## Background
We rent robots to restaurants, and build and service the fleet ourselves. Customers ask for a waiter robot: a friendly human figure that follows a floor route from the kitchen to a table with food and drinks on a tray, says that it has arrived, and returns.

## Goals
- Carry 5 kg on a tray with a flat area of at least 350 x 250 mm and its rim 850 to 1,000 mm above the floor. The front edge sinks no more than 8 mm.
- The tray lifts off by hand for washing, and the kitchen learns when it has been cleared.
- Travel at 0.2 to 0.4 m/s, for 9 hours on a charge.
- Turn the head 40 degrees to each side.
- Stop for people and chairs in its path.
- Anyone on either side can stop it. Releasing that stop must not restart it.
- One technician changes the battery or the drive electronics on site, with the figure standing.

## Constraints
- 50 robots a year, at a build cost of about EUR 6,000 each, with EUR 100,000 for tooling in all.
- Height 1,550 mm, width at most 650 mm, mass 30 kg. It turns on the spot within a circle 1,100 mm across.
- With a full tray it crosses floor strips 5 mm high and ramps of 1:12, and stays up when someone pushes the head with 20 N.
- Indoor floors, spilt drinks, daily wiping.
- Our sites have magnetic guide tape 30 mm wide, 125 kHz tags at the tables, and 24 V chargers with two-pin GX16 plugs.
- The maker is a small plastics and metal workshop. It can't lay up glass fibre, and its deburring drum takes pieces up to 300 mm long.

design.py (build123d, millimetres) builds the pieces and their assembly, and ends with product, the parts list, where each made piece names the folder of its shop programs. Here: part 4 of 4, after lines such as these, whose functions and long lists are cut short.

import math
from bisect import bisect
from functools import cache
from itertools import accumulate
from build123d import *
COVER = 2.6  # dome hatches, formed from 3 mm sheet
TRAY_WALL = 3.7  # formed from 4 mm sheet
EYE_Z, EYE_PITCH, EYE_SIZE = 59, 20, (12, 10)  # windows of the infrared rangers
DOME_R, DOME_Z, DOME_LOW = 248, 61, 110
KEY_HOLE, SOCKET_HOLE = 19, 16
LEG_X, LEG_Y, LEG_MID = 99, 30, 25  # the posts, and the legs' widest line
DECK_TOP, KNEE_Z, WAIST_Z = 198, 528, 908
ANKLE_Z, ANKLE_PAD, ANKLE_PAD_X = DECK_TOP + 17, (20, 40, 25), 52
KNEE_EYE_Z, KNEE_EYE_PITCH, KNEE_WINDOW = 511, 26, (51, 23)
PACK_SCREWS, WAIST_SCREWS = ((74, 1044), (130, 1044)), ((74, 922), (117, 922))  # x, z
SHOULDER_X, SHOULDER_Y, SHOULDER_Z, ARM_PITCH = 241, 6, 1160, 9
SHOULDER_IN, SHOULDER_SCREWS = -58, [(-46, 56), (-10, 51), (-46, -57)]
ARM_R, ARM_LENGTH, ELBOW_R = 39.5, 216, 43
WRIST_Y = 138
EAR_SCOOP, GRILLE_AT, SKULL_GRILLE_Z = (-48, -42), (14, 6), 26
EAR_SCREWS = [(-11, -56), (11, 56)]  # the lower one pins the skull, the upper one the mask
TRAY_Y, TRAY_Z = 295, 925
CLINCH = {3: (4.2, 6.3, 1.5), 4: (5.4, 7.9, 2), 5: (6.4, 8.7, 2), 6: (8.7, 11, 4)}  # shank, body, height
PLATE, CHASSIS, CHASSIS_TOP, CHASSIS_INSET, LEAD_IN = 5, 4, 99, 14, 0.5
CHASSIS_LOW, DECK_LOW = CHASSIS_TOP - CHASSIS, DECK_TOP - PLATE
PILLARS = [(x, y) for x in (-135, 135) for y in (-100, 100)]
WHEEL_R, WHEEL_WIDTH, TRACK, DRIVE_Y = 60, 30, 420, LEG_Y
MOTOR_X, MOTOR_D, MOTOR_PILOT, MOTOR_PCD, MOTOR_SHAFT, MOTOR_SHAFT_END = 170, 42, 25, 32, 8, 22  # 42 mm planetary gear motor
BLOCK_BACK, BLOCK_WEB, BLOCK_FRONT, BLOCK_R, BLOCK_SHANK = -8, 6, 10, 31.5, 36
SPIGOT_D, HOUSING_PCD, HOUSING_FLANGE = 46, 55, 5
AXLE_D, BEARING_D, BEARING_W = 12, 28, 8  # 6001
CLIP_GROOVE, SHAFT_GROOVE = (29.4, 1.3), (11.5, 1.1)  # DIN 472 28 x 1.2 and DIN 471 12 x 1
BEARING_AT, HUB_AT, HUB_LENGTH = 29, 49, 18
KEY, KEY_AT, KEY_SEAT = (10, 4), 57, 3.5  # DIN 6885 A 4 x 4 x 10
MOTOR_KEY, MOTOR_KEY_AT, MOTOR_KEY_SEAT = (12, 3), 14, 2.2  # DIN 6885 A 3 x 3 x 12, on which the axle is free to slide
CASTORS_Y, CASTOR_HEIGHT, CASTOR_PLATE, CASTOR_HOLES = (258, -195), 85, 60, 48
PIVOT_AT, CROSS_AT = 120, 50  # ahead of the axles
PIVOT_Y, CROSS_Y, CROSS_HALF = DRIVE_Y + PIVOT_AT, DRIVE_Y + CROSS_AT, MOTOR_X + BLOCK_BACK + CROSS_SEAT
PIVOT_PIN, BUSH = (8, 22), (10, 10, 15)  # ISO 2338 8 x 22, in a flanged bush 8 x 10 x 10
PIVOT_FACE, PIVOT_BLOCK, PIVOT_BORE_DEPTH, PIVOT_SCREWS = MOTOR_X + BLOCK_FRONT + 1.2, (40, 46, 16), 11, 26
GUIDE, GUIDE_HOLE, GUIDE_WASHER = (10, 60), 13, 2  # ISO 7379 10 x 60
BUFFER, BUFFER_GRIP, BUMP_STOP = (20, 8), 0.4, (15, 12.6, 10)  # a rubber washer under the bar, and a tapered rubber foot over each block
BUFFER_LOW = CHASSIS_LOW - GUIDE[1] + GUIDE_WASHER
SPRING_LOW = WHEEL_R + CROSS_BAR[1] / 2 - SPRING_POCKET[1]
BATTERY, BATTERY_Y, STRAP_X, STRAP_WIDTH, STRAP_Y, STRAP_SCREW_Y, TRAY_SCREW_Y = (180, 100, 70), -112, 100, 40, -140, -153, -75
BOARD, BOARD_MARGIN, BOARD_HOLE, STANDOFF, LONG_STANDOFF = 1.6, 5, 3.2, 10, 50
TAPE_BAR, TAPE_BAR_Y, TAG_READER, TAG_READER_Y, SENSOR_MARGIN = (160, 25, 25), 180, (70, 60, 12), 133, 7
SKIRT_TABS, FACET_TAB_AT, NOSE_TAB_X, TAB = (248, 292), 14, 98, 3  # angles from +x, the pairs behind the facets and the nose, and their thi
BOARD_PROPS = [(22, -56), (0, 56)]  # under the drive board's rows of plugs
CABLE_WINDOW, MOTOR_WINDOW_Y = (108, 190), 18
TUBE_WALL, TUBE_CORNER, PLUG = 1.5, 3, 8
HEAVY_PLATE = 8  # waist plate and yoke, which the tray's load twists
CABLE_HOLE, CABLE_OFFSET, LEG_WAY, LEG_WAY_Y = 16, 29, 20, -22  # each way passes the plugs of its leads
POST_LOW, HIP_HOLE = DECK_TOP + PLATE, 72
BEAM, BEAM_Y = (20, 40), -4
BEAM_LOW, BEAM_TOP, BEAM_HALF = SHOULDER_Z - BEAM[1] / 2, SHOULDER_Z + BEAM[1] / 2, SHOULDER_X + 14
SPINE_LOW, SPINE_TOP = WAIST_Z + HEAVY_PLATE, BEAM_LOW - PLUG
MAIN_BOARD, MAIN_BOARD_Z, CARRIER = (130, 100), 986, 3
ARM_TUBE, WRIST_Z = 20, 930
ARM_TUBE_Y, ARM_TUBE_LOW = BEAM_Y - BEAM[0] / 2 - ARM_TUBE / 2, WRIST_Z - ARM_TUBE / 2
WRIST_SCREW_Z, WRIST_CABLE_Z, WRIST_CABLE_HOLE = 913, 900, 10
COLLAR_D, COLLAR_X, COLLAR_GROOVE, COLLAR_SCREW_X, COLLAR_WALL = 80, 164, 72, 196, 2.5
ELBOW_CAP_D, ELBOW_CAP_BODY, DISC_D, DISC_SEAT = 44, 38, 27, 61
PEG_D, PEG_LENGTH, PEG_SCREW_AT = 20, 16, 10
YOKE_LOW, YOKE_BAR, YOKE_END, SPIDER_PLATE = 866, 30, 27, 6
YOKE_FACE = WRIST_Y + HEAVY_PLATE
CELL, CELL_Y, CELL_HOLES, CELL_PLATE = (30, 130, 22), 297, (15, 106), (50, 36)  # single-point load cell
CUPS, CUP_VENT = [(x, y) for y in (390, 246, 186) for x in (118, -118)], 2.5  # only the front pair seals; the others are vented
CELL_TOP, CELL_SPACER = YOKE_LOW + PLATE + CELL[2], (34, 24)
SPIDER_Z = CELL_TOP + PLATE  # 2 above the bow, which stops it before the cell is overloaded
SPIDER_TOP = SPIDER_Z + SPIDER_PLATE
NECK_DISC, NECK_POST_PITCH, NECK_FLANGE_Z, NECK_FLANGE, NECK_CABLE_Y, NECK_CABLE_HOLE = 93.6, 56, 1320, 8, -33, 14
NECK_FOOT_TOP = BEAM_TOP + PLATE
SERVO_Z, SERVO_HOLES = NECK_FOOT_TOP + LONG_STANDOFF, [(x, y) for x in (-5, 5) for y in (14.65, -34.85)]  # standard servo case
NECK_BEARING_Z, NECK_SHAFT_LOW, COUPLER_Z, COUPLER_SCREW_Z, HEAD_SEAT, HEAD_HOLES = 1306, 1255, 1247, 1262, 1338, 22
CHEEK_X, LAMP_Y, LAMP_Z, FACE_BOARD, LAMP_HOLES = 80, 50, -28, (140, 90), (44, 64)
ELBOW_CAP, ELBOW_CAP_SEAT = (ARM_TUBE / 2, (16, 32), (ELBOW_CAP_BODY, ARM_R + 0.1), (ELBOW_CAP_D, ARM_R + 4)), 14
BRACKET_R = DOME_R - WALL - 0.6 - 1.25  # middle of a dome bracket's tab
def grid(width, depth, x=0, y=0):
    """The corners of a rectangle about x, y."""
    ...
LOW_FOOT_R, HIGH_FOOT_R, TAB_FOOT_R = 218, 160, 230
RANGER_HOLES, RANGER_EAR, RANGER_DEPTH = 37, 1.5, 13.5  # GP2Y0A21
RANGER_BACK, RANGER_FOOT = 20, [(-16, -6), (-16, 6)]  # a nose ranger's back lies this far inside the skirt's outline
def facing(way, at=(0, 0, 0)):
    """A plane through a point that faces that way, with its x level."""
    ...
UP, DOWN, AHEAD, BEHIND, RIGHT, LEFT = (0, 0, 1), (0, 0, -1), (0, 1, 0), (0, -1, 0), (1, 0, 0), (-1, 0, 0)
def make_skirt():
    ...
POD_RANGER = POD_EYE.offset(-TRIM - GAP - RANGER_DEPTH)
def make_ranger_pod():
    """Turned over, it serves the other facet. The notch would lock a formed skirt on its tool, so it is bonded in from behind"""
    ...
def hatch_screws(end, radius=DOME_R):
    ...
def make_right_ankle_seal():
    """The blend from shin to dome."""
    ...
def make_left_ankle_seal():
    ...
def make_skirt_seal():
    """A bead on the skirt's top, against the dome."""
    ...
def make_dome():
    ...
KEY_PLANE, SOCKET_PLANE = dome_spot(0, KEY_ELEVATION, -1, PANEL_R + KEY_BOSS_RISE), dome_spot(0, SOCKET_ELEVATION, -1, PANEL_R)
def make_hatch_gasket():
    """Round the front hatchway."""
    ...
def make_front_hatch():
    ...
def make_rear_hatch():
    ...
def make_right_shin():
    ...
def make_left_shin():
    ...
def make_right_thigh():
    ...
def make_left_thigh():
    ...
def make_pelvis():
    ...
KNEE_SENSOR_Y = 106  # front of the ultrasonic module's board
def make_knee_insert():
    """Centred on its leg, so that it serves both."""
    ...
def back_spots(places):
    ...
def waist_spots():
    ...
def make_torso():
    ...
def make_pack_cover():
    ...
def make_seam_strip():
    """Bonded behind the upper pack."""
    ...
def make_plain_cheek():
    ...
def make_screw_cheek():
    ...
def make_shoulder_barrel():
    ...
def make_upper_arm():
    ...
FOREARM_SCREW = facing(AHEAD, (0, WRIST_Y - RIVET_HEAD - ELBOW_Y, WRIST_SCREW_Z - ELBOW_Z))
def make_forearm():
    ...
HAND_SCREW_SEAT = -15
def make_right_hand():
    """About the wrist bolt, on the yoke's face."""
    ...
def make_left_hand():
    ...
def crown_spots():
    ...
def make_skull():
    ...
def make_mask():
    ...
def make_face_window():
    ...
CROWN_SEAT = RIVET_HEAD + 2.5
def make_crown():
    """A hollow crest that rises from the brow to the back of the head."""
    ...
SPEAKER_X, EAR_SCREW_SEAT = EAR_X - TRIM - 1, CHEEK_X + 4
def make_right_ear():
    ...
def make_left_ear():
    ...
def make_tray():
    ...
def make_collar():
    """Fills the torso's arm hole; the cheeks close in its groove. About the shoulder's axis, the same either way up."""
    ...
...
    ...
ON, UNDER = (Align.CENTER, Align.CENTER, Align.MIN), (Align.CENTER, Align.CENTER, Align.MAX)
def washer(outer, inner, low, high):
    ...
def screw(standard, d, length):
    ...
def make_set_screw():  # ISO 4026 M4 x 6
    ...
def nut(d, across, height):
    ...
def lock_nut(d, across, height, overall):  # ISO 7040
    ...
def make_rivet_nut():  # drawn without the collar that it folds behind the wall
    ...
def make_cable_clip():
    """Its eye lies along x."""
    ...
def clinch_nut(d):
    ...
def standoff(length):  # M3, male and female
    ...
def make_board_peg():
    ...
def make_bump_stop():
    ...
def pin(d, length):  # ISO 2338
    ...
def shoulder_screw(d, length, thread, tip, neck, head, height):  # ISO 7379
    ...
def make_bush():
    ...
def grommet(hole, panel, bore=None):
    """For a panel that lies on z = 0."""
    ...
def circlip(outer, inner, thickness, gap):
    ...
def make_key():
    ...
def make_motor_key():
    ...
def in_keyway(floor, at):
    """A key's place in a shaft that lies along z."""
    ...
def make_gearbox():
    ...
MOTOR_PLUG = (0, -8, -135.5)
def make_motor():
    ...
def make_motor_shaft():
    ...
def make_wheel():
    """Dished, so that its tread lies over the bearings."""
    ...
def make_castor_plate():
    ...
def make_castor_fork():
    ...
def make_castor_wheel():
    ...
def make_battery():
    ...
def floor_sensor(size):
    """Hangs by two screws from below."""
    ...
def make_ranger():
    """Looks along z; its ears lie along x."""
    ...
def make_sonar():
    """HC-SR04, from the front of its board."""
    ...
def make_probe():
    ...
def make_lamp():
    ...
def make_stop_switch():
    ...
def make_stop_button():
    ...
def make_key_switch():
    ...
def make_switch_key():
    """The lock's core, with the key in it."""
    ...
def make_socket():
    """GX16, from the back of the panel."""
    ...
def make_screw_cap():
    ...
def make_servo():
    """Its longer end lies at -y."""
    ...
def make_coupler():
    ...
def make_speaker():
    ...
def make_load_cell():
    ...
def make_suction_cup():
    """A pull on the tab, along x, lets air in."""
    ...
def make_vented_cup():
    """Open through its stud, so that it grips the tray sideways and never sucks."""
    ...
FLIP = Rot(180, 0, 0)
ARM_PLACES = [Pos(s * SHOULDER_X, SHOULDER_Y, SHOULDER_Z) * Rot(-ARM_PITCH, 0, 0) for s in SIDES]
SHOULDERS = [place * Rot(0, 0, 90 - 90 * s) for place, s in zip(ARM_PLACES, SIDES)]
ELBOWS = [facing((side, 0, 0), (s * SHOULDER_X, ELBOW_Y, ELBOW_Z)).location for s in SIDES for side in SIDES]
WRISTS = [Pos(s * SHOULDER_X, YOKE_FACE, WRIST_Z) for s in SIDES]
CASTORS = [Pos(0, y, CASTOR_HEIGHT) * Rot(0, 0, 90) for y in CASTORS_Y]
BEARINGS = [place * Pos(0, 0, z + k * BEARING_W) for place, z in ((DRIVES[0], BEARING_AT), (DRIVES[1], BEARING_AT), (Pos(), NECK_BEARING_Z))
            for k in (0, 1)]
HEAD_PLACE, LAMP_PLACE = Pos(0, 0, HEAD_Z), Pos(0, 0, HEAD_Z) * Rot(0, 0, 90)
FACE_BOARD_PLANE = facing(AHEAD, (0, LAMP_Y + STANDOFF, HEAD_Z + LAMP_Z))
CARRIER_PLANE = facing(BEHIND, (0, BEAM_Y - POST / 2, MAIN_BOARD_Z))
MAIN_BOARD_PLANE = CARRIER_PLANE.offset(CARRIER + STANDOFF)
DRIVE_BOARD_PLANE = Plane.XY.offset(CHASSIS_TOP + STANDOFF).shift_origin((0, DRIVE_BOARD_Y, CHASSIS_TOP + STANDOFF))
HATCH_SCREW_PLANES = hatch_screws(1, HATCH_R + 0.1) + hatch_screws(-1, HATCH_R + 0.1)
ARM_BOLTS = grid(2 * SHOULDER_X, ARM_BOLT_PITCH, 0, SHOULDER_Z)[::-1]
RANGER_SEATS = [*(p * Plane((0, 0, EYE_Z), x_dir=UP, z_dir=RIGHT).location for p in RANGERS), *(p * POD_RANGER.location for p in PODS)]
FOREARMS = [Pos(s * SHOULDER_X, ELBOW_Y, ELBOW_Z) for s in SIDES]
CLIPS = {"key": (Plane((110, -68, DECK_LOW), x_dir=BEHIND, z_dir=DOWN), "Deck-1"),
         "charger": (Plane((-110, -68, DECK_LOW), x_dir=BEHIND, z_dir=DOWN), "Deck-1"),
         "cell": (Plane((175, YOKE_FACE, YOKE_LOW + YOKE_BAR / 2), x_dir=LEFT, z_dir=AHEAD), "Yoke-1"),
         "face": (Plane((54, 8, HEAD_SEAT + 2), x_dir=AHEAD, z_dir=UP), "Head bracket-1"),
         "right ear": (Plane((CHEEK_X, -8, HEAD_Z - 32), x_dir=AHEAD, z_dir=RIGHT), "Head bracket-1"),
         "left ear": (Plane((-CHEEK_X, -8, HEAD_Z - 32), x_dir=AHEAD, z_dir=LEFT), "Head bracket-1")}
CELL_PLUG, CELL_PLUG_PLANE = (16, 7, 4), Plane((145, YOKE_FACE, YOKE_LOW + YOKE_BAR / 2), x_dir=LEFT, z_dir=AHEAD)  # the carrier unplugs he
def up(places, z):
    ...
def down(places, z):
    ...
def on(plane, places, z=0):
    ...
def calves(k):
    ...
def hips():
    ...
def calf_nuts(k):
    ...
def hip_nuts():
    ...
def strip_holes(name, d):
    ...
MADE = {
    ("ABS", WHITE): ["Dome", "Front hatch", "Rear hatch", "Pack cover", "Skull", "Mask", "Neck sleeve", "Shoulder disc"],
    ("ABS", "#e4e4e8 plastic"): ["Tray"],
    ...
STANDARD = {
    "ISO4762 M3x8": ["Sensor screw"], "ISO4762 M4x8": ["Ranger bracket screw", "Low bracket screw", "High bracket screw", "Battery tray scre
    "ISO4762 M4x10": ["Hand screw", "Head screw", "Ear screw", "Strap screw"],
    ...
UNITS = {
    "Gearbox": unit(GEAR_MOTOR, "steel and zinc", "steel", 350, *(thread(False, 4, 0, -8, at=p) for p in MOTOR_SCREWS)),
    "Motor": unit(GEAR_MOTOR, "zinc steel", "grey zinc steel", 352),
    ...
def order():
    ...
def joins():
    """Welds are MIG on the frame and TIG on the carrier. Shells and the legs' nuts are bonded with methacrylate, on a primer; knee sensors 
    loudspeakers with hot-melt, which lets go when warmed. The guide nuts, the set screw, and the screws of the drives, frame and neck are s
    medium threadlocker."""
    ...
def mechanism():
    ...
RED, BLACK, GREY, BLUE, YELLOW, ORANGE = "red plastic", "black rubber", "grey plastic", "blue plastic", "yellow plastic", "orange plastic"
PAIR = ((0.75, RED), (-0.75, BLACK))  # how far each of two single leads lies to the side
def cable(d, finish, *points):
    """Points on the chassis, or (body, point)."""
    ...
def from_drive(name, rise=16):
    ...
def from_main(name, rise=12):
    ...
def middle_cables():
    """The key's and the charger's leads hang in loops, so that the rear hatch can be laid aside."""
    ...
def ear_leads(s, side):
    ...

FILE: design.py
def leg_leads(n, s, side):
    """Through the deck behind the post and round its outside, to the probe, knee sensor, lamp and stop button."""
    def lead(name, d, finish, across, along, height, end, shift=0):
        x, y = s * LEG_X + across, LEG_WAY_Y + along
        return cable(d, finish, *(p + Vector(0, shift) for p in from_drive(f"{side} {name}")), (x - s * 4, y + 50, height), (x, y + 5, 174),
                     *((x, y, z) for z in (190, 205, 225)), (x + s * 26, y + 22, 265), *end)

    def behind(k, depth, aside=0):
        return [calves(k)[n].from_local_coords((aside, 0, -z)) for z in (depth + 12, depth)]

    yield lead("calf", 3, GREY, s * 4.5, -2, 159, behind(0, 18))
    yield lead("knee", 3, GREY, s * 4.5, 2, 164, [(s * (LEG_X + 20), 28, 420), (s * (LEG_X + 18), 62, 482), (s * LEG_X, 90, KNEE_EYE_Z - 8),
                                                  (s * LEG_X, KNEE_SENSOR_Y - BOARD, KNEE_EYE_Z - 5)])
    for aside, finish in PAIR:
        yield lead("lamp", 1.3, finish, aside, -3, 160, behind(1, 14, 2 * aside), aside)
        yield lead("stop", 1.3, finish, aside, -5.5, 157, behind(2, 33, math.copysign(4, aside)), aside)
    # The hip button's lead stays behind the post, and passes the knee beside the torso's cable
    yield cable(3, GREY, *from_drive(f"{side} hip"), (s * 93, 32, 172), (s * 99.5, -5, 177), *((s * 99.5, -15.2, z) for z in (190, 205, 225)),
                (s * 107, -6, 270), *((s * (LEG_X + 6), LEG_Y - CABLE_OFFSET, z) for z in (330, KNEE_Z, 560)), (s * 122, 9, 665),
                *(hips()[n].from_local_coords((0, 0, -z)) for z in (45, 33)))


def side_cables(n, s, side):
    plug_x, link, (x, y) = s * (MOTOR_X + MOTOR_PLUG[2]), ("link", "power")[n], CABLE_WINDOW
    slack = [(s * 13, -2, 72), *(("drive frame", p) for p in ((s * 10, 4, 50), (s * 13, DRIVE_Y - 6, 50), (plug_x, DRIVE_Y, WHEEL_R + MOTOR_PLUG[1])))]
    yield cable(4, BLACK, *from_drive(f"{side} motor"), (s * 14, 33, 149), *((s * 15, MOTOR_WINDOW_Y, z) for z in (125, CHASSIS_LOW)), *slack)
    through_the_deck = [(s * (LEG_X - 3), LEG_WAY_Y + 3, z) for z in (188, 205, 225)]
    up_the_leg = [(s * LEG_X, LEG_Y - CABLE_OFFSET, z) for z in (330, KNEE_Z, 770, 895, 905, 919, 927)]
    yield cable(5, (GREY, ORANGE)[n], *from_drive(link), (s * 88, 20, 157), *through_the_deck, *up_the_leg, (s * 94, -18, 950), (s * 84, -52, 952),
                (s * 62, -74, 945), *from_main(link, 18)[::-1])
    yield from ear_leads(s, side)
    yield from leg_leads(n, s, side)
    nose = [(RANGERS[n] * Pos(p)).position for p in ((-22, -s * 26, 62), (0, -s * 22, EYE_Z), (4, -s * 6.5, EYE_Z))]
    pod = [(PODS[n] * POD_RANGER.location * Pos(0, 0, z)).position for z in (-14, 0)]
    for name, ahead, end in (("nose", 10, nose), ("facet", -4, [(s * 135, y - 6, 68), *pod])):
        down = [(s * 88, y + ahead - 12, 137), (s * x, y + ahead - 1, 107), (s * x, y + ahead + 1, 86)]
        yield cable(3, GREY, *from_drive(f"{side} {name}", 10), *down, *end)


def cables():
    return [*middle_cables(), *side_cables(0, 1, "right"), *side_cables(1, -1, "left")]


if __name__ == "__main__":
    assembly = Compound(children=[
        Pos(0, 0, CHASSIS_LOW) * make_chassis(),  # Chassis-1
        *[p * make_motor_block() for p in BLOCKS],  # Motor block
        Pos(0, CROSS_Y, WHEEL_R) * make_cross_bar(),  # Cross bar-1
        *[p * q * screw("ISO4762", 6, 30) for p in BLOCKS for q in up(BLOCK_SCREWS, BLOCK_FRONT)],  # Block screw
        *[p * make_gearbox() for p in DRIVES],  # Gearbox
        *[p * make_motor() for p in DRIVES],  # Motor
        *[p * make_motor_shaft() for p in DRIVES],  # Motor shaft
        *[p * q * screw("ISO4762", 4, 12) for p in DRIVES for q in up(MOTOR_SCREWS, BLOCK_WEB)],  # Motor screw
        *[p * in_keyway(MOTOR_KEY_SEAT, MOTOR_KEY_AT) * make_motor_key() for p in DRIVES],  # Motor key
        *[p * make_axle() for p in DRIVES],  # Axle
        *[p * make_bearing_housing() for p in DRIVES],  # Bearing housing
        *[p * washer(BEARING_D, 17.3, 0, BEARING_W) for p in BEARINGS],  # Bearing outer ring
        *[p * washer(17.1, AXLE_D, 0, BEARING_W) for p in BEARINGS],  # Bearing inner ring
        *[p * Pos(0, 0, BEARING_W + 0.05) * circlip(CLIP_GROOVE[0], 24, 1.2, 5.4) for p in BEARINGS[1::2]],  # Bore circlip
        *[p * q * screw("ISO4762", 4, 16) for p in DRIVES for q in up(HOUSING_SCREWS, BLOCK_FRONT + HOUSING_FLANGE)],  # Housing screw
        *[p * make_hub_spacer() for p in DRIVES],  # Hub spacer
        *[p * in_keyway(KEY_SEAT, KEY_AT) * make_key() for p in DRIVES],  # Wheel key
        *[p * make_wheel() for p in DRIVES],  # Drive wheel
        *[p * Pos(0, 0, HUB_AT + HUB_LENGTH) * washer(20, 5.3, 0, 1.2) for p in DRIVES],  # Hub washer
        *[p * Pos(0, 0, HUB_AT + HUB_LENGTH + 1.2) * screw("ISO4762", 5, 12) for p in DRIVES],  # Hub screw
        *[p * Pos(PIVOT_AT, 0, BLOCK_FRONT) * make_bush() for p in BLOCKS],  # Pivot bush
        *[p * Pos(0, 0, -PIVOT_BORE_DEPTH) * pin(*PIVOT_PIN) for p in PIVOT_BLOCKS],  # Pivot pin
        *[p * make_pivot_block() for p in PIVOT_BLOCKS],  # Pivot block
        *[p * screw("ISO4762", 6, 55) for p in down(PIVOT_BLOCK_SCREWS, CHASSIS_LOW - PIVOT_BLOCK[1])],  # Pivot block screw
        *[p * clinch_nut(6) for p in up(PIVOT_BLOCK_SCREWS, CHASSIS_TOP)],  # Pivot block nut
        *[p * make_bump_stop() for p in up(BUMP_STOPS, CHASSIS_LOW)],  # Bump stop
        *[p * make_spring() for p in up(GUIDES, SPRING_LOW)],  # Spring
        *[p * washer(BUFFER[0], GUIDE[0] - BUFFER_GRIP, 0, BUFFER[1]) for p in up(GUIDES, BUFFER_LOW)],  # Buffer
        *[p * washer(20, 10.5, 0, GUIDE_WASHER) for p in up(GUIDES, BUFFER_LOW - GUIDE_WASHER)],  # Guide washer
        *[p * shoulder_screw(*GUIDE, 8, 13, 2.8, 16, 7) for p in down(GUIDES, CHASSIS_LOW)],  # Guide screw
        *[p * nut(8, 13, 6.8) for p in up(GUIDES, CHASSIS_TOP)],  # Guide nut
        *[p * make_castor_spacer() for p in up(CASTOR_SCREWS, CASTOR_HEIGHT)],  # Castor spacer
        *[p * make_castor_plate() for p in CASTORS],  # Castor plate
        *[p * make_castor_fork() for p in CASTORS],  # Castor fork
        *[p * make_castor_wheel() for p in CASTORS],  # Castor wheel
        *[p * screw("ISO4762", 6, 20) for p in down(CASTOR_SCREWS, CASTOR_HEIGHT - 2)],  # Castor screw
        *[p * clinch_nut(6) for p in up(CASTOR_SCREWS, CHASSIS_TOP)],  # Castor nut
        *[p * standoff(LONG_STANDOFF) for p in down(FLOOR_SCREWS, CHASSIS_LOW)],  # Sensor standoff
        Pos(0, TAPE_BAR_Y, CHASSIS_LOW - LONG_STANDOFF) * floor_sensor(TAPE_BAR),  # Tape sensor-1
        Pos(0, TAG_READER_Y, CHASSIS_LOW - LONG_STANDOFF) * floor_sensor(TAG_READER),  # Tag reader-1
        *[p * screw("ISO4762", 3, 8) for p in down(FLOOR_SCREWS, CHASSIS_LOW - LONG_STANDOFF - 3)],  # Sensor screw
        *[p * make_ranger_bracket() for p in RANGERS],  # Ranger bracket
        *[p * q * Pos(0, 0, -1) * FLIP * clinch_nut(3) for p in RANGERS for q in strip_holes("ranger_bracket", CLINCH[3][0])],  # Ranger nut
        *[p * make_ranger() for p in RANGER_SEATS],  # Infrared sensor
        *[p * q * Pos(0, 0, 2.5) * screw("ISO7045", 3, 6) for p in RANGERS for q in strip_holes("ranger_bracket", CLINCH[3][0])],  # Ranger screw
        *[p * q * screw("ISO4762", 4, 8) for p in RANGERS for q in down(RANGER_FOOT, CHASSIS_LOW - 2)],  # Ranger bracket screw
        Pos(0, BATTERY_Y) * Rot(0, 0, 90) * make_battery_tray(),  # Battery tray-1
        *[p * screw("ISO4762", 4, 8) for p in up(TRAY_SCREWS, CHASSIS_TOP + 2)],  # Battery tray screw
        Pos(0, BATTERY_Y, CHASSIS_TOP + 2) * make_battery(),  # Battery-1
        Pos(0, STRAP_Y) * make_battery_strap(),  # Battery strap-1
        *[p * screw("ISO4762", 4, 10) for p in up(STRAP_SCREWS, CHASSIS_TOP + 4)],  # Strap screw
        *[p * standoff(STANDOFF) for p in on(DRIVE_BOARD_PLANE, DRIVE_BOARD_SCREWS, -STANDOFF)],  # Drive board standoff
        *[p * make_board_peg() for p in on(DRIVE_BOARD_PLANE, DRIVE_BOARD_SLOTS, -STANDOFF)],  # Board peg
        *[p * standoff(STANDOFF) for p in on(DRIVE_BOARD_PLANE, BOARD_PROPS, -STANDOFF)],  # Drive board prop
        DRIVE_BOARD_PLANE.location * make_drive_board(),  # Drive board-1
        *[p * screw("ISO7045", 3, 6) for p in on(DRIVE_BOARD_PLANE, DRIVE_BOARD_SCREWS, BOARD)],  # Drive board screw
        *[p * make_low_bracket() for p in LOW_BRACKETS],  # Low bracket
        *[p * Pos(LOW_FOOT_R, 0, CHASSIS_TOP + 2.5) * screw("ISO4762", 4, 8) for p in LOW_BRACKETS],  # Low bracket screw
        *[p * make_pillar() for p in up(PILLARS, CHASSIS_TOP)],  # Pillar
        *[p * screw("ISO4762", 6, 16) for p in down(PILLARS, CHASSIS_LOW)],  # Pillar screw
        Pos(0, 0, DECK_LOW) * make_deck(),  # Deck-1
        *[p * screw("ISO4762", 6, 16) for p in up(PILLARS, DECK_TOP)],  # Deck screw
        *[p * make_high_bracket() for p in HIGH_BRACKETS],  # High bracket
        *[p * Pos(HIGH_FOOT_R, 0, DECK_TOP + 2.5) * screw("ISO4762", 4, 8) for p in HIGH_BRACKETS],  # High bracket screw
        *[p.offset(BRACKET_R - 1.25 - DOME_R).location * FLIP * clinch_nut(4) for p in hatch_screws(1) + hatch_screws(-1)],  # Hatch nut
        *[p.location * make_cable_clip() for p, _ in CLIPS.values()],  # Cable clip
        *[p * make_post_foot() for p in up(LEGS, DECK_TOP)],  # Post foot
        *[p * make_post() for p in up(LEGS, POST_LOW)],  # Post
        *[p * make_post_plug() for p in up(LEGS, WAIST_Z - PLUG)],  # Post plug
        *[p * screw("ISO4762", 8, 20) for p in up(FOOT_SCREWS, POST_LOW)],  # Foot screw
        *[p * lock_nut(8, 13, 6.8, 9.2) for p in down(FOOT_SCREWS, DECK_LOW)],  # Foot nut
        *[p * grommet(LEG_WAY, PLATE) for p in up(LEG_WAYS, DECK_LOW)],  # Leg grommet
        *[Pos(x + s * ANKLE_PAD_X, LEG_MID, DECK_TOP) * Box(*ANKLE_PAD, align=ON) for x, _ in LEGS for s in SIDES],  # Ankle pad
        Pos() * make_skirt(),  # Skirt-1
        *[p * make_ranger_pod() for p in PODS],  # Ranger pod
        *[p * Pos(s * RANGER_HOLES / 2, 0) * FLIP * screw("TAPPING", 2.9, 9.5) for p in RANGER_SEATS[2:] for s in SIDES],  # Pod screw
        *[p * make_skirt_tab() for p in TABS],  # Skirt tab
        *[p * clinch_nut(4) for p in up(TAB_SCREWS, CHASSIS_TOP + TAB)],  # Tab nut
        *[p * screw("ISO4762", 4, 12) for p in down(TAB_SCREWS, CHASSIS_LOW)],  # Tab screw
        Pos() * make_dome(),  # Dome-1
        Pos() * make_front_hatch(),  # Front hatch-1
        Pos() * make_rear_hatch(),  # Rear hatch-1
        *[Rot(0, 0, angle) * make_hatch_gasket() for angle in (0, 180)],  # Hatch gasket
        *[p.location * screw("ISO7045", 4, 12) for p in HATCH_SCREW_PLANES],  # Hatch screw
        *[p.location * make_screw_cap() for p in HATCH_SCREW_PLANES],  # Screw cap
        KEY_PLANE.offset(0.1).location * make_key_switch(),  # Key switch-1
        KEY_PLANE.offset(0.1).location * make_switch_key(),  # Switch key-1
        KEY_PLANE.offset(-COVER).location * FLIP * nut(KEY_HOLE, 22, 3),  # Key switch nut-1
        SOCKET_PLANE.offset(-COVER - 0.2).location * make_socket(),  # Charging socket-1
        SOCKET_PLANE.location * nut(SOCKET_HOLE, 18, 2),  # Socket nut-1
        Pos() * make_right_shin(),  # Right shin-1
        Pos() * make_left_shin(),  # Left shin-1
        Pos() * make_right_ankle_seal(),  # Right ankle seal-1
        Pos() * make_left_ankle_seal(),  # Left ankle seal-1
        Pos() * make_skirt_seal(),  # Skirt seal-1
        *[Pos(x, 0) * make_knee_insert() for x, _ in LEGS],  # Knee insert
        *[facing(AHEAD, (x, KNEE_SENSOR_Y, KNEE_EYE_Z)).location * make_sonar() for x, _ in LEGS],  # Knee sensor
        *[p.location * make_probe() for p in calves(0)],  # Calf sensor
        *[p.location * make_lamp() for p in calves(1)],  # Calf lamp
        *[p.location * make_stop_switch() for p in calves(2) + hips()],  # Stop switch
        *[p.location * make_stop_button() for p in calves(2) + hips()],  # Stop button
        *calf_nuts(0),  # Calf sensor nut
        *calf_nuts(1),  # Calf lamp nut
        *(calf_nuts(2) + hip_nuts()),  # Stop switch nut
        Pos() * make_right_thigh(),  # Right thigh-1
        Pos() * make_left_thigh(),  # Left thigh-1
        Pos() * make_pelvis(),  # Pelvis-1
        Pos(0, 0, WAIST_Z) * make_waist_plate(),  # Waist plate-1
        *[p.location * make_waist_lug() for p in lug_seats()],  # Waist lug
        Pos(0, BEAM_Y, SPINE_LOW) * make_spine(),  # Spine-1
        Pos(0, BEAM_Y, SPINE_TOP) * make_spine_cap(),  # Spine cap-1
        CARRIER_PLANE.location * make_board_carrier(),  # Board carrier-1
        *[p * grommet(CABLE_HOLE, HEAVY_PLATE, 5.2) for p in up(WAIST_WAYS, WAIST_Z)],  # Waist grommet
        *[p * screw("ISO4762", 8, 16) for p in up(LEGS, SPINE_LOW)],  # Post screw
        *[p * standoff(STANDOFF) for p in on(MAIN_BOARD_PLANE, board_holes(MAIN_BOARD), -STANDOFF)],  # Main board standoff
        MAIN_BOARD_PLANE.location * make_main_board(),  # Main board-1
        *[p * screw("ISO7045", 3, 6) for p in on(MAIN_BOARD_PLANE, board_holes(MAIN_BOARD), BOARD)],  # Main board screw
        Pos() * make_torso(),  # Torso-1
        Pos() * make_seam_strip(),  # Seam strip-1
        *[p.offset(0.1).location * screw("ISO7045", 4, 10) for p in waist_spots()],  # Waist screw
        Pos() * make_pack_cover(),  # Pack cover-1
        *[p.offset(0.1).location * screw("TAPPING", 2.9, 9.5) for p in back_spots(PACK_SCREWS)],  # Pack screw
        facing(RIGHT, (-BEAM_HALF, BEAM_Y, SHOULDER_Z)).location * make_shoulder_beam(),  # Shoulder beam-1
        *[p * make_long_sleeve() for p in up(BEAM_SCREWS, BEAM_LOW)],  # Long sleeve
        *[facing(AHEAD, (x, y - ARM_TUBE / 2, z)).location * make_short_sleeve() for y in (ARM_TUBE_Y, BEAM_Y) for x, z in ARM_BOLTS],  # Short sleeve
        *[Pos(0, SHOULDER_Y, SHOULDER_Z) * Rot(0, 90 - 90 * s, 0) * make_collar() for s in SIDES],  # Collar
        *[Pos(s * COLLAR_SCREW_X, BEAM_Y, BEAM_TOP + 3) * screw("TAPPING", 4.2, 9.5) for s in SIDES],  # Collar screw
        *[Pos(s * SHOULDER_X, ARM_TUBE_Y, ARM_TUBE_LOW) * make_arm_tube() for s in SIDES],  # Arm tube
        *[facing(BEHIND, (s * SHOULDER_X, WRIST_Y, WRIST_Z)).location * make_forearm_tube() for s in SIDES],  # Forearm tube
        *[facing(BEHIND, (s * SHOULDER_X, WRIST_Y, WRIST_Z)).location * make_wrist_plug() for s in SIDES],  # Wrist plug
        *[p * make_forearm() for p in FOREARMS],  # Forearm
        *[p * FOREARM_SCREW.location * make_rivet_nut() for p in FOREARMS],  # Forearm nut
        *[p * Pos(0, 0, -ARM_LENGTH) * make_upper_arm() for p in ARM_PLACES],  # Upper arm
        *[p * make_shoulder_barrel() for p in SHOULDERS],  # Shoulder barrel
        *[p * make_elbow_cap() for p in ELBOWS],  # Elbow cap
        *[p * Pos(0, 0, ELBOW_CAP_SEAT) * screw("TAPPING", 4.2, 9.5) for p in ELBOWS],  # Elbow screw
        *[facing(BEHIND, (x, ARM_TUBE_Y - ARM_TUBE / 2, z)).location * screw("ISO4762", 6, 50) for x, z in ARM_BOLTS],  # Arm screw
        *[facing(AHEAD, (x, BEAM_Y + BEAM[0] / 2, z)).location * lock_nut(6, 10, 5.2, 7) for x, z in ARM_BOLTS],  # Arm nut

        *[p * make_plain_cheek() for p in SHOULDERS],  # Plain cheek
        *[p * make_screw_cheek() for p in SHOULDERS],  # Screw cheek
        *[p * facing(BEHIND, (x, -6, z)).location * screw("TAPPING", 2.9, 16) for p in SHOULDERS for x, z in SHOULDER_SCREWS],  # Cheek screw
        *[p * facing((0, s, 0), (0, s * DISC_SEAT, 0)).location * make_shoulder_disc() for p in ARM_PLACES for s in SIDES],  # Shoulder disc
        Plane.XZ.offset(-YOKE_FACE).location * make_yoke(),  # Yoke-1
        facing(AHEAD, (SHOULDER_X, WRIST_Y, WRIST_CABLE_Z)).location * grommet(WRIST_CABLE_HOLE, HEAVY_PLATE),  # Wrist grommet-1
        CELL_PLUG_PLANE.location * Box(*CELL_PLUG, align=ON),  # Cell connector-1
        Pos(0, 0, YOKE_LOW + YOKE_BAR / 2) * Rot(-90, 0, 0) * make_bow(),  # Bow-1
        Pos(0, 0, YOKE_LOW) * make_cell_plate(),  # Cell plate-1
        Pos(0, CELL_Y, YOKE_LOW + PLATE) * make_load_cell(),  # Load cell-1
        Pos(0, 0, CELL_TOP) * make_cell_spacer(),  # Cell spacer-1
        Pos(0, 0, SPIDER_Z) * make_spider(),  # Spider-1
        *[p * screw("ISO4762", 6, 16) for p in down(cell_screws(1), YOKE_LOW)],  # Cell screw
        *[p * screw("ISO4762", 6, 20) for p in up(cell_screws(-1), SPIDER_TOP)],  # Spider screw
        *[Pos(x, y, SPIDER_TOP) * Rot(0, 0, 180 * (x < 0)) * make_suction_cup() for x, y in CUPS[:2]],  # Suction cup
        *[p * make_vented_cup() for p in up(CUPS[2:], SPIDER_TOP)],  # Vented cup
        *[p * facing(AHEAD, (0, 0, WRIST_SCREW_Z - WRIST_Z)).location * screw("ISO7380", 4, 20) for p in WRISTS],  # Forearm screw
        *[p * facing(AHEAD).location * make_wrist_peg() for p in WRISTS],  # Wrist peg
        *[p * facing(AHEAD, (0, PEG_LENGTH, 0)).location * screw("ISO4762", 8, 35) for p in WRISTS],  # Wrist screw
        WRISTS[0] * make_right_hand(),  # Right hand-1
        WRISTS[1] * make_left_hand(),  # Left hand-1
        *[p * Pos(0, PEG_SCREW_AT, HAND_SCREW_SEAT) * FLIP * screw("ISO4762", 4, 10) for p in WRISTS],  # Hand screw
        Pos(0, TRAY_Y, TRAY_Z) * make_tray(),  # Tray-1
        Pos(0, 0, BEAM_TOP) * make_neck_foot(),  # Neck foot-1
        *[p * screw("ISO4762", 6, 55) for p in up(BEAM_SCREWS, NECK_FOOT_TOP)],  # Beam screw
        *[p * standoff(LONG_STANDOFF) for p in up(SERVO_HOLES, NECK_FOOT_TOP)],  # Servo standoff
        Pos(0, 0, SERVO_Z) * make_servo(),  # Neck servo-1
        Pos(0, 0, SERVO_Z) * washer(5.9, 3, 9.6, 15.4),  # Servo output-1
        *[p * screw("ISO7045", 3, 8) for p in up(SERVO_HOLES, SERVO_Z + 2.5)],  # Servo screw
        Pos(0, 0, COUPLER_Z) * make_coupler(),  # Coupler-1
        facing(RIGHT, (SHAFT_FLAT + 6, 0, COUPLER_SCREW_Z)).location * make_set_screw(),  # Coupler set screw-1
        *[p * make_neck_post() for p in up(NECK_POSTS, NECK_FOOT_TOP)],  # Neck post
        *[p * screw("ISO4762", 5, 16) for p in down(NECK_POSTS, BEAM_TOP) + up(NECK_POSTS, NECK_FLANGE_Z + NECK_FLANGE)],  # Neck post screw
        Pos() * make_neck_housing(),  # Neck housing-1
        Pos(0, NECK_CABLE_Y, NECK_FLANGE_Z) * grommet(NECK_CABLE_HOLE, NECK_FLANGE),  # Neck grommet-1
        Pos() * make_neck_shaft(),  # Neck shaft-1
        Pos(0, 0, NECK_BEARING_Z - 1.05) * circlip(15, SHAFT_GROOVE[0], 1, 3.3),  # Shaft circlip-1
        Pos() * make_neck_sleeve(),  # Neck sleeve-1
        SLEEVE_SCREW.location * screw("ISO7380", 3, 8),  # Sleeve screw-1
        HEAD_PLACE * make_head_bracket(),  # Head bracket-1
        *[HEAD_PLACE * p * Pos(0, 0, 1) * clinch_nut(4) for p in strip_holes("head_bracket", CLINCH[4][0])],  # Ear nut
        LAMP_PLACE * make_lamp_bracket(),  # Lamp bracket-1
        *[LAMP_PLACE * p * Pos(0, 0, 1) * clinch_nut(3) for p in strip_holes("lamp_bracket", CLINCH[3][0])],  # Lamp nut
        *[p * screw("ISO4762", 4, 10) for p in up(grid(HEAD_HOLES, HEAD_HOLES), HEAD_SEAT + 4)],  # Head screw
        *[p * standoff(STANDOFF) for p in on(FACE_BOARD_PLANE, grid(*LAMP_HOLES), -STANDOFF)],  # Face board standoff
        FACE_BOARD_PLANE.location * make_face_board(),  # Face board-1
        *[p * screw("ISO7045", 3, 6) for p in on(FACE_BOARD_PLANE, grid(*LAMP_HOLES), BOARD)],  # Face board screw
        HEAD_PLACE * make_skull(),  # Skull-1
        HEAD_PLACE * make_mask(),  # Mask-1
        HEAD_PLACE * make_face_window(),  # Face window-1
        *[HEAD_PLACE * p.location * make_rivet_nut() for p in crown_spots()],  # Crown nut
        HEAD_PLACE * make_crown(),  # Crown-1
        *[HEAD_PLACE * p.offset(CROWN_SEAT).location * screw("ISO7380", 4, 16) for p in crown_spots()],  # Crown screw
        HEAD_PLACE * make_right_ear(),  # Right ear-1
        HEAD_PLACE * make_left_ear(),  # Left ear-1
        *[HEAD_PLACE * facing((s, 0, 0), (s * SPEAKER_X, *GRILLE_AT)).location * make_speaker() for s in SIDES],  # Loudspeaker
        *[HEAD_PLACE * facing((s, 0, 0), (s * EAR_SCREW_SEAT, y, z)).location * screw("ISO4762", 4, 10) for s in SIDES for y, z in EAR_SCREWS],  # Ear screw
    ])

    product = {
        "name": "Tray-carrying waiter robot",
        "yearly": 50,
        "pieces": {**{name: {"folder": name.lower().replace(" ", "_"), "material": material, "finish": finish}
                      for (material, finish), names in MADE.items() for name in names},
                   **{name: {"bought": standard} for standard, names in STANDARD.items() for name in names}, **UNITS},
        **mechanism(),
        "joins": joins(),
        "order": order(),
        # Rails: 24 V, 18 Ah pack -> 7.5 A fuse -> key switch -> 24 V logic rail (1.2 A) -> main relay -> 24 V motor rail (2 x 2.1 A, 2 x 3.5 A peak).
        # Plugs: battery XT30, key switch Mini-Fit Jr., charger two-way Micro-Fit, torso three-way Micro-Fit, each lead in a colour of its own; none fits another's socket.
        # Stop loop: motor rail -> 0.5 A fuse -> all four stop buttons -> the coils of the main relay, of a relay in each motor's lead and, by the third core
        # of the torso's power lead, of one in the neck servo's 5 V. It holds itself, so a button that is let out starts nothing: only a new start command
        # precharges the rail and closes the relays. At rest, stopped or switched off, the servo is dead and each motor lies across a 4.7 ohm resistor,
        # which brakes it. The controller reads the loop and the rail, and so finds a welded contact.
        # The charger feeds the pack through a diode, and keeps the relays open while it is plugged in.
        # 5 V, 3 A on the drive board: its controller and port expander, four infrared and four ultrasonic sensors, tag reader, calf lamps (switched, to
        # show ready, running and stopped). 5 V, 3 A on the main board: its controller, radio, amplifier, load cell, face, neck servo.
        # Commands (table, start, return, stop) come by radio from a 2.4 GHz handset, which is supplied loose
        # Each motor and its encoder: a DRV8874 and two inputs of the drive board, by a six-core cable. Tape sensor: 24 V by a 0.5 A fuse, position by a
        # divider, track present, fork left and right. Each leg's knee sensor, probe, lamp and two stop buttons: a plug each, which passes the deck's grommet.
        # Power runs up the left leg and the serial link up the right. Load cell: HX711, through the right arm, with a small connector on the yoke.
        # Servo: a pulse output. Face and loudspeakers: a transistor and a PAM8403, through the neck; the face's plug is a JST PH and theirs are XH.
        "cables": cables(),
        "tools": [{"on": "Tray-1", "at": [0, TRAY_Y, TRAY_Z + TRAY_WALL], "payload_kg": 5}],
        "carries": [{"on": ["Tray-1"], "newtons": 49}],
        "show": [{"light": True, "seconds": 0.5}, {"move": {"roll": 500}, "seconds": 1.6}, {"move": {"neck": 40}, "seconds": 0.7},
                 {"move": {"neck": -40}, "seconds": 1}, {"move": {"neck": 0}, "seconds": 0.6},
                 {"move": {"roll": 0}, "seconds": 1.6}],
        "spec": {"size": [None, None, 1550], "grams": 30000, "volts": 24, "watts": 36, "run_hours": 9},  # watts: the mean over a shift
    }
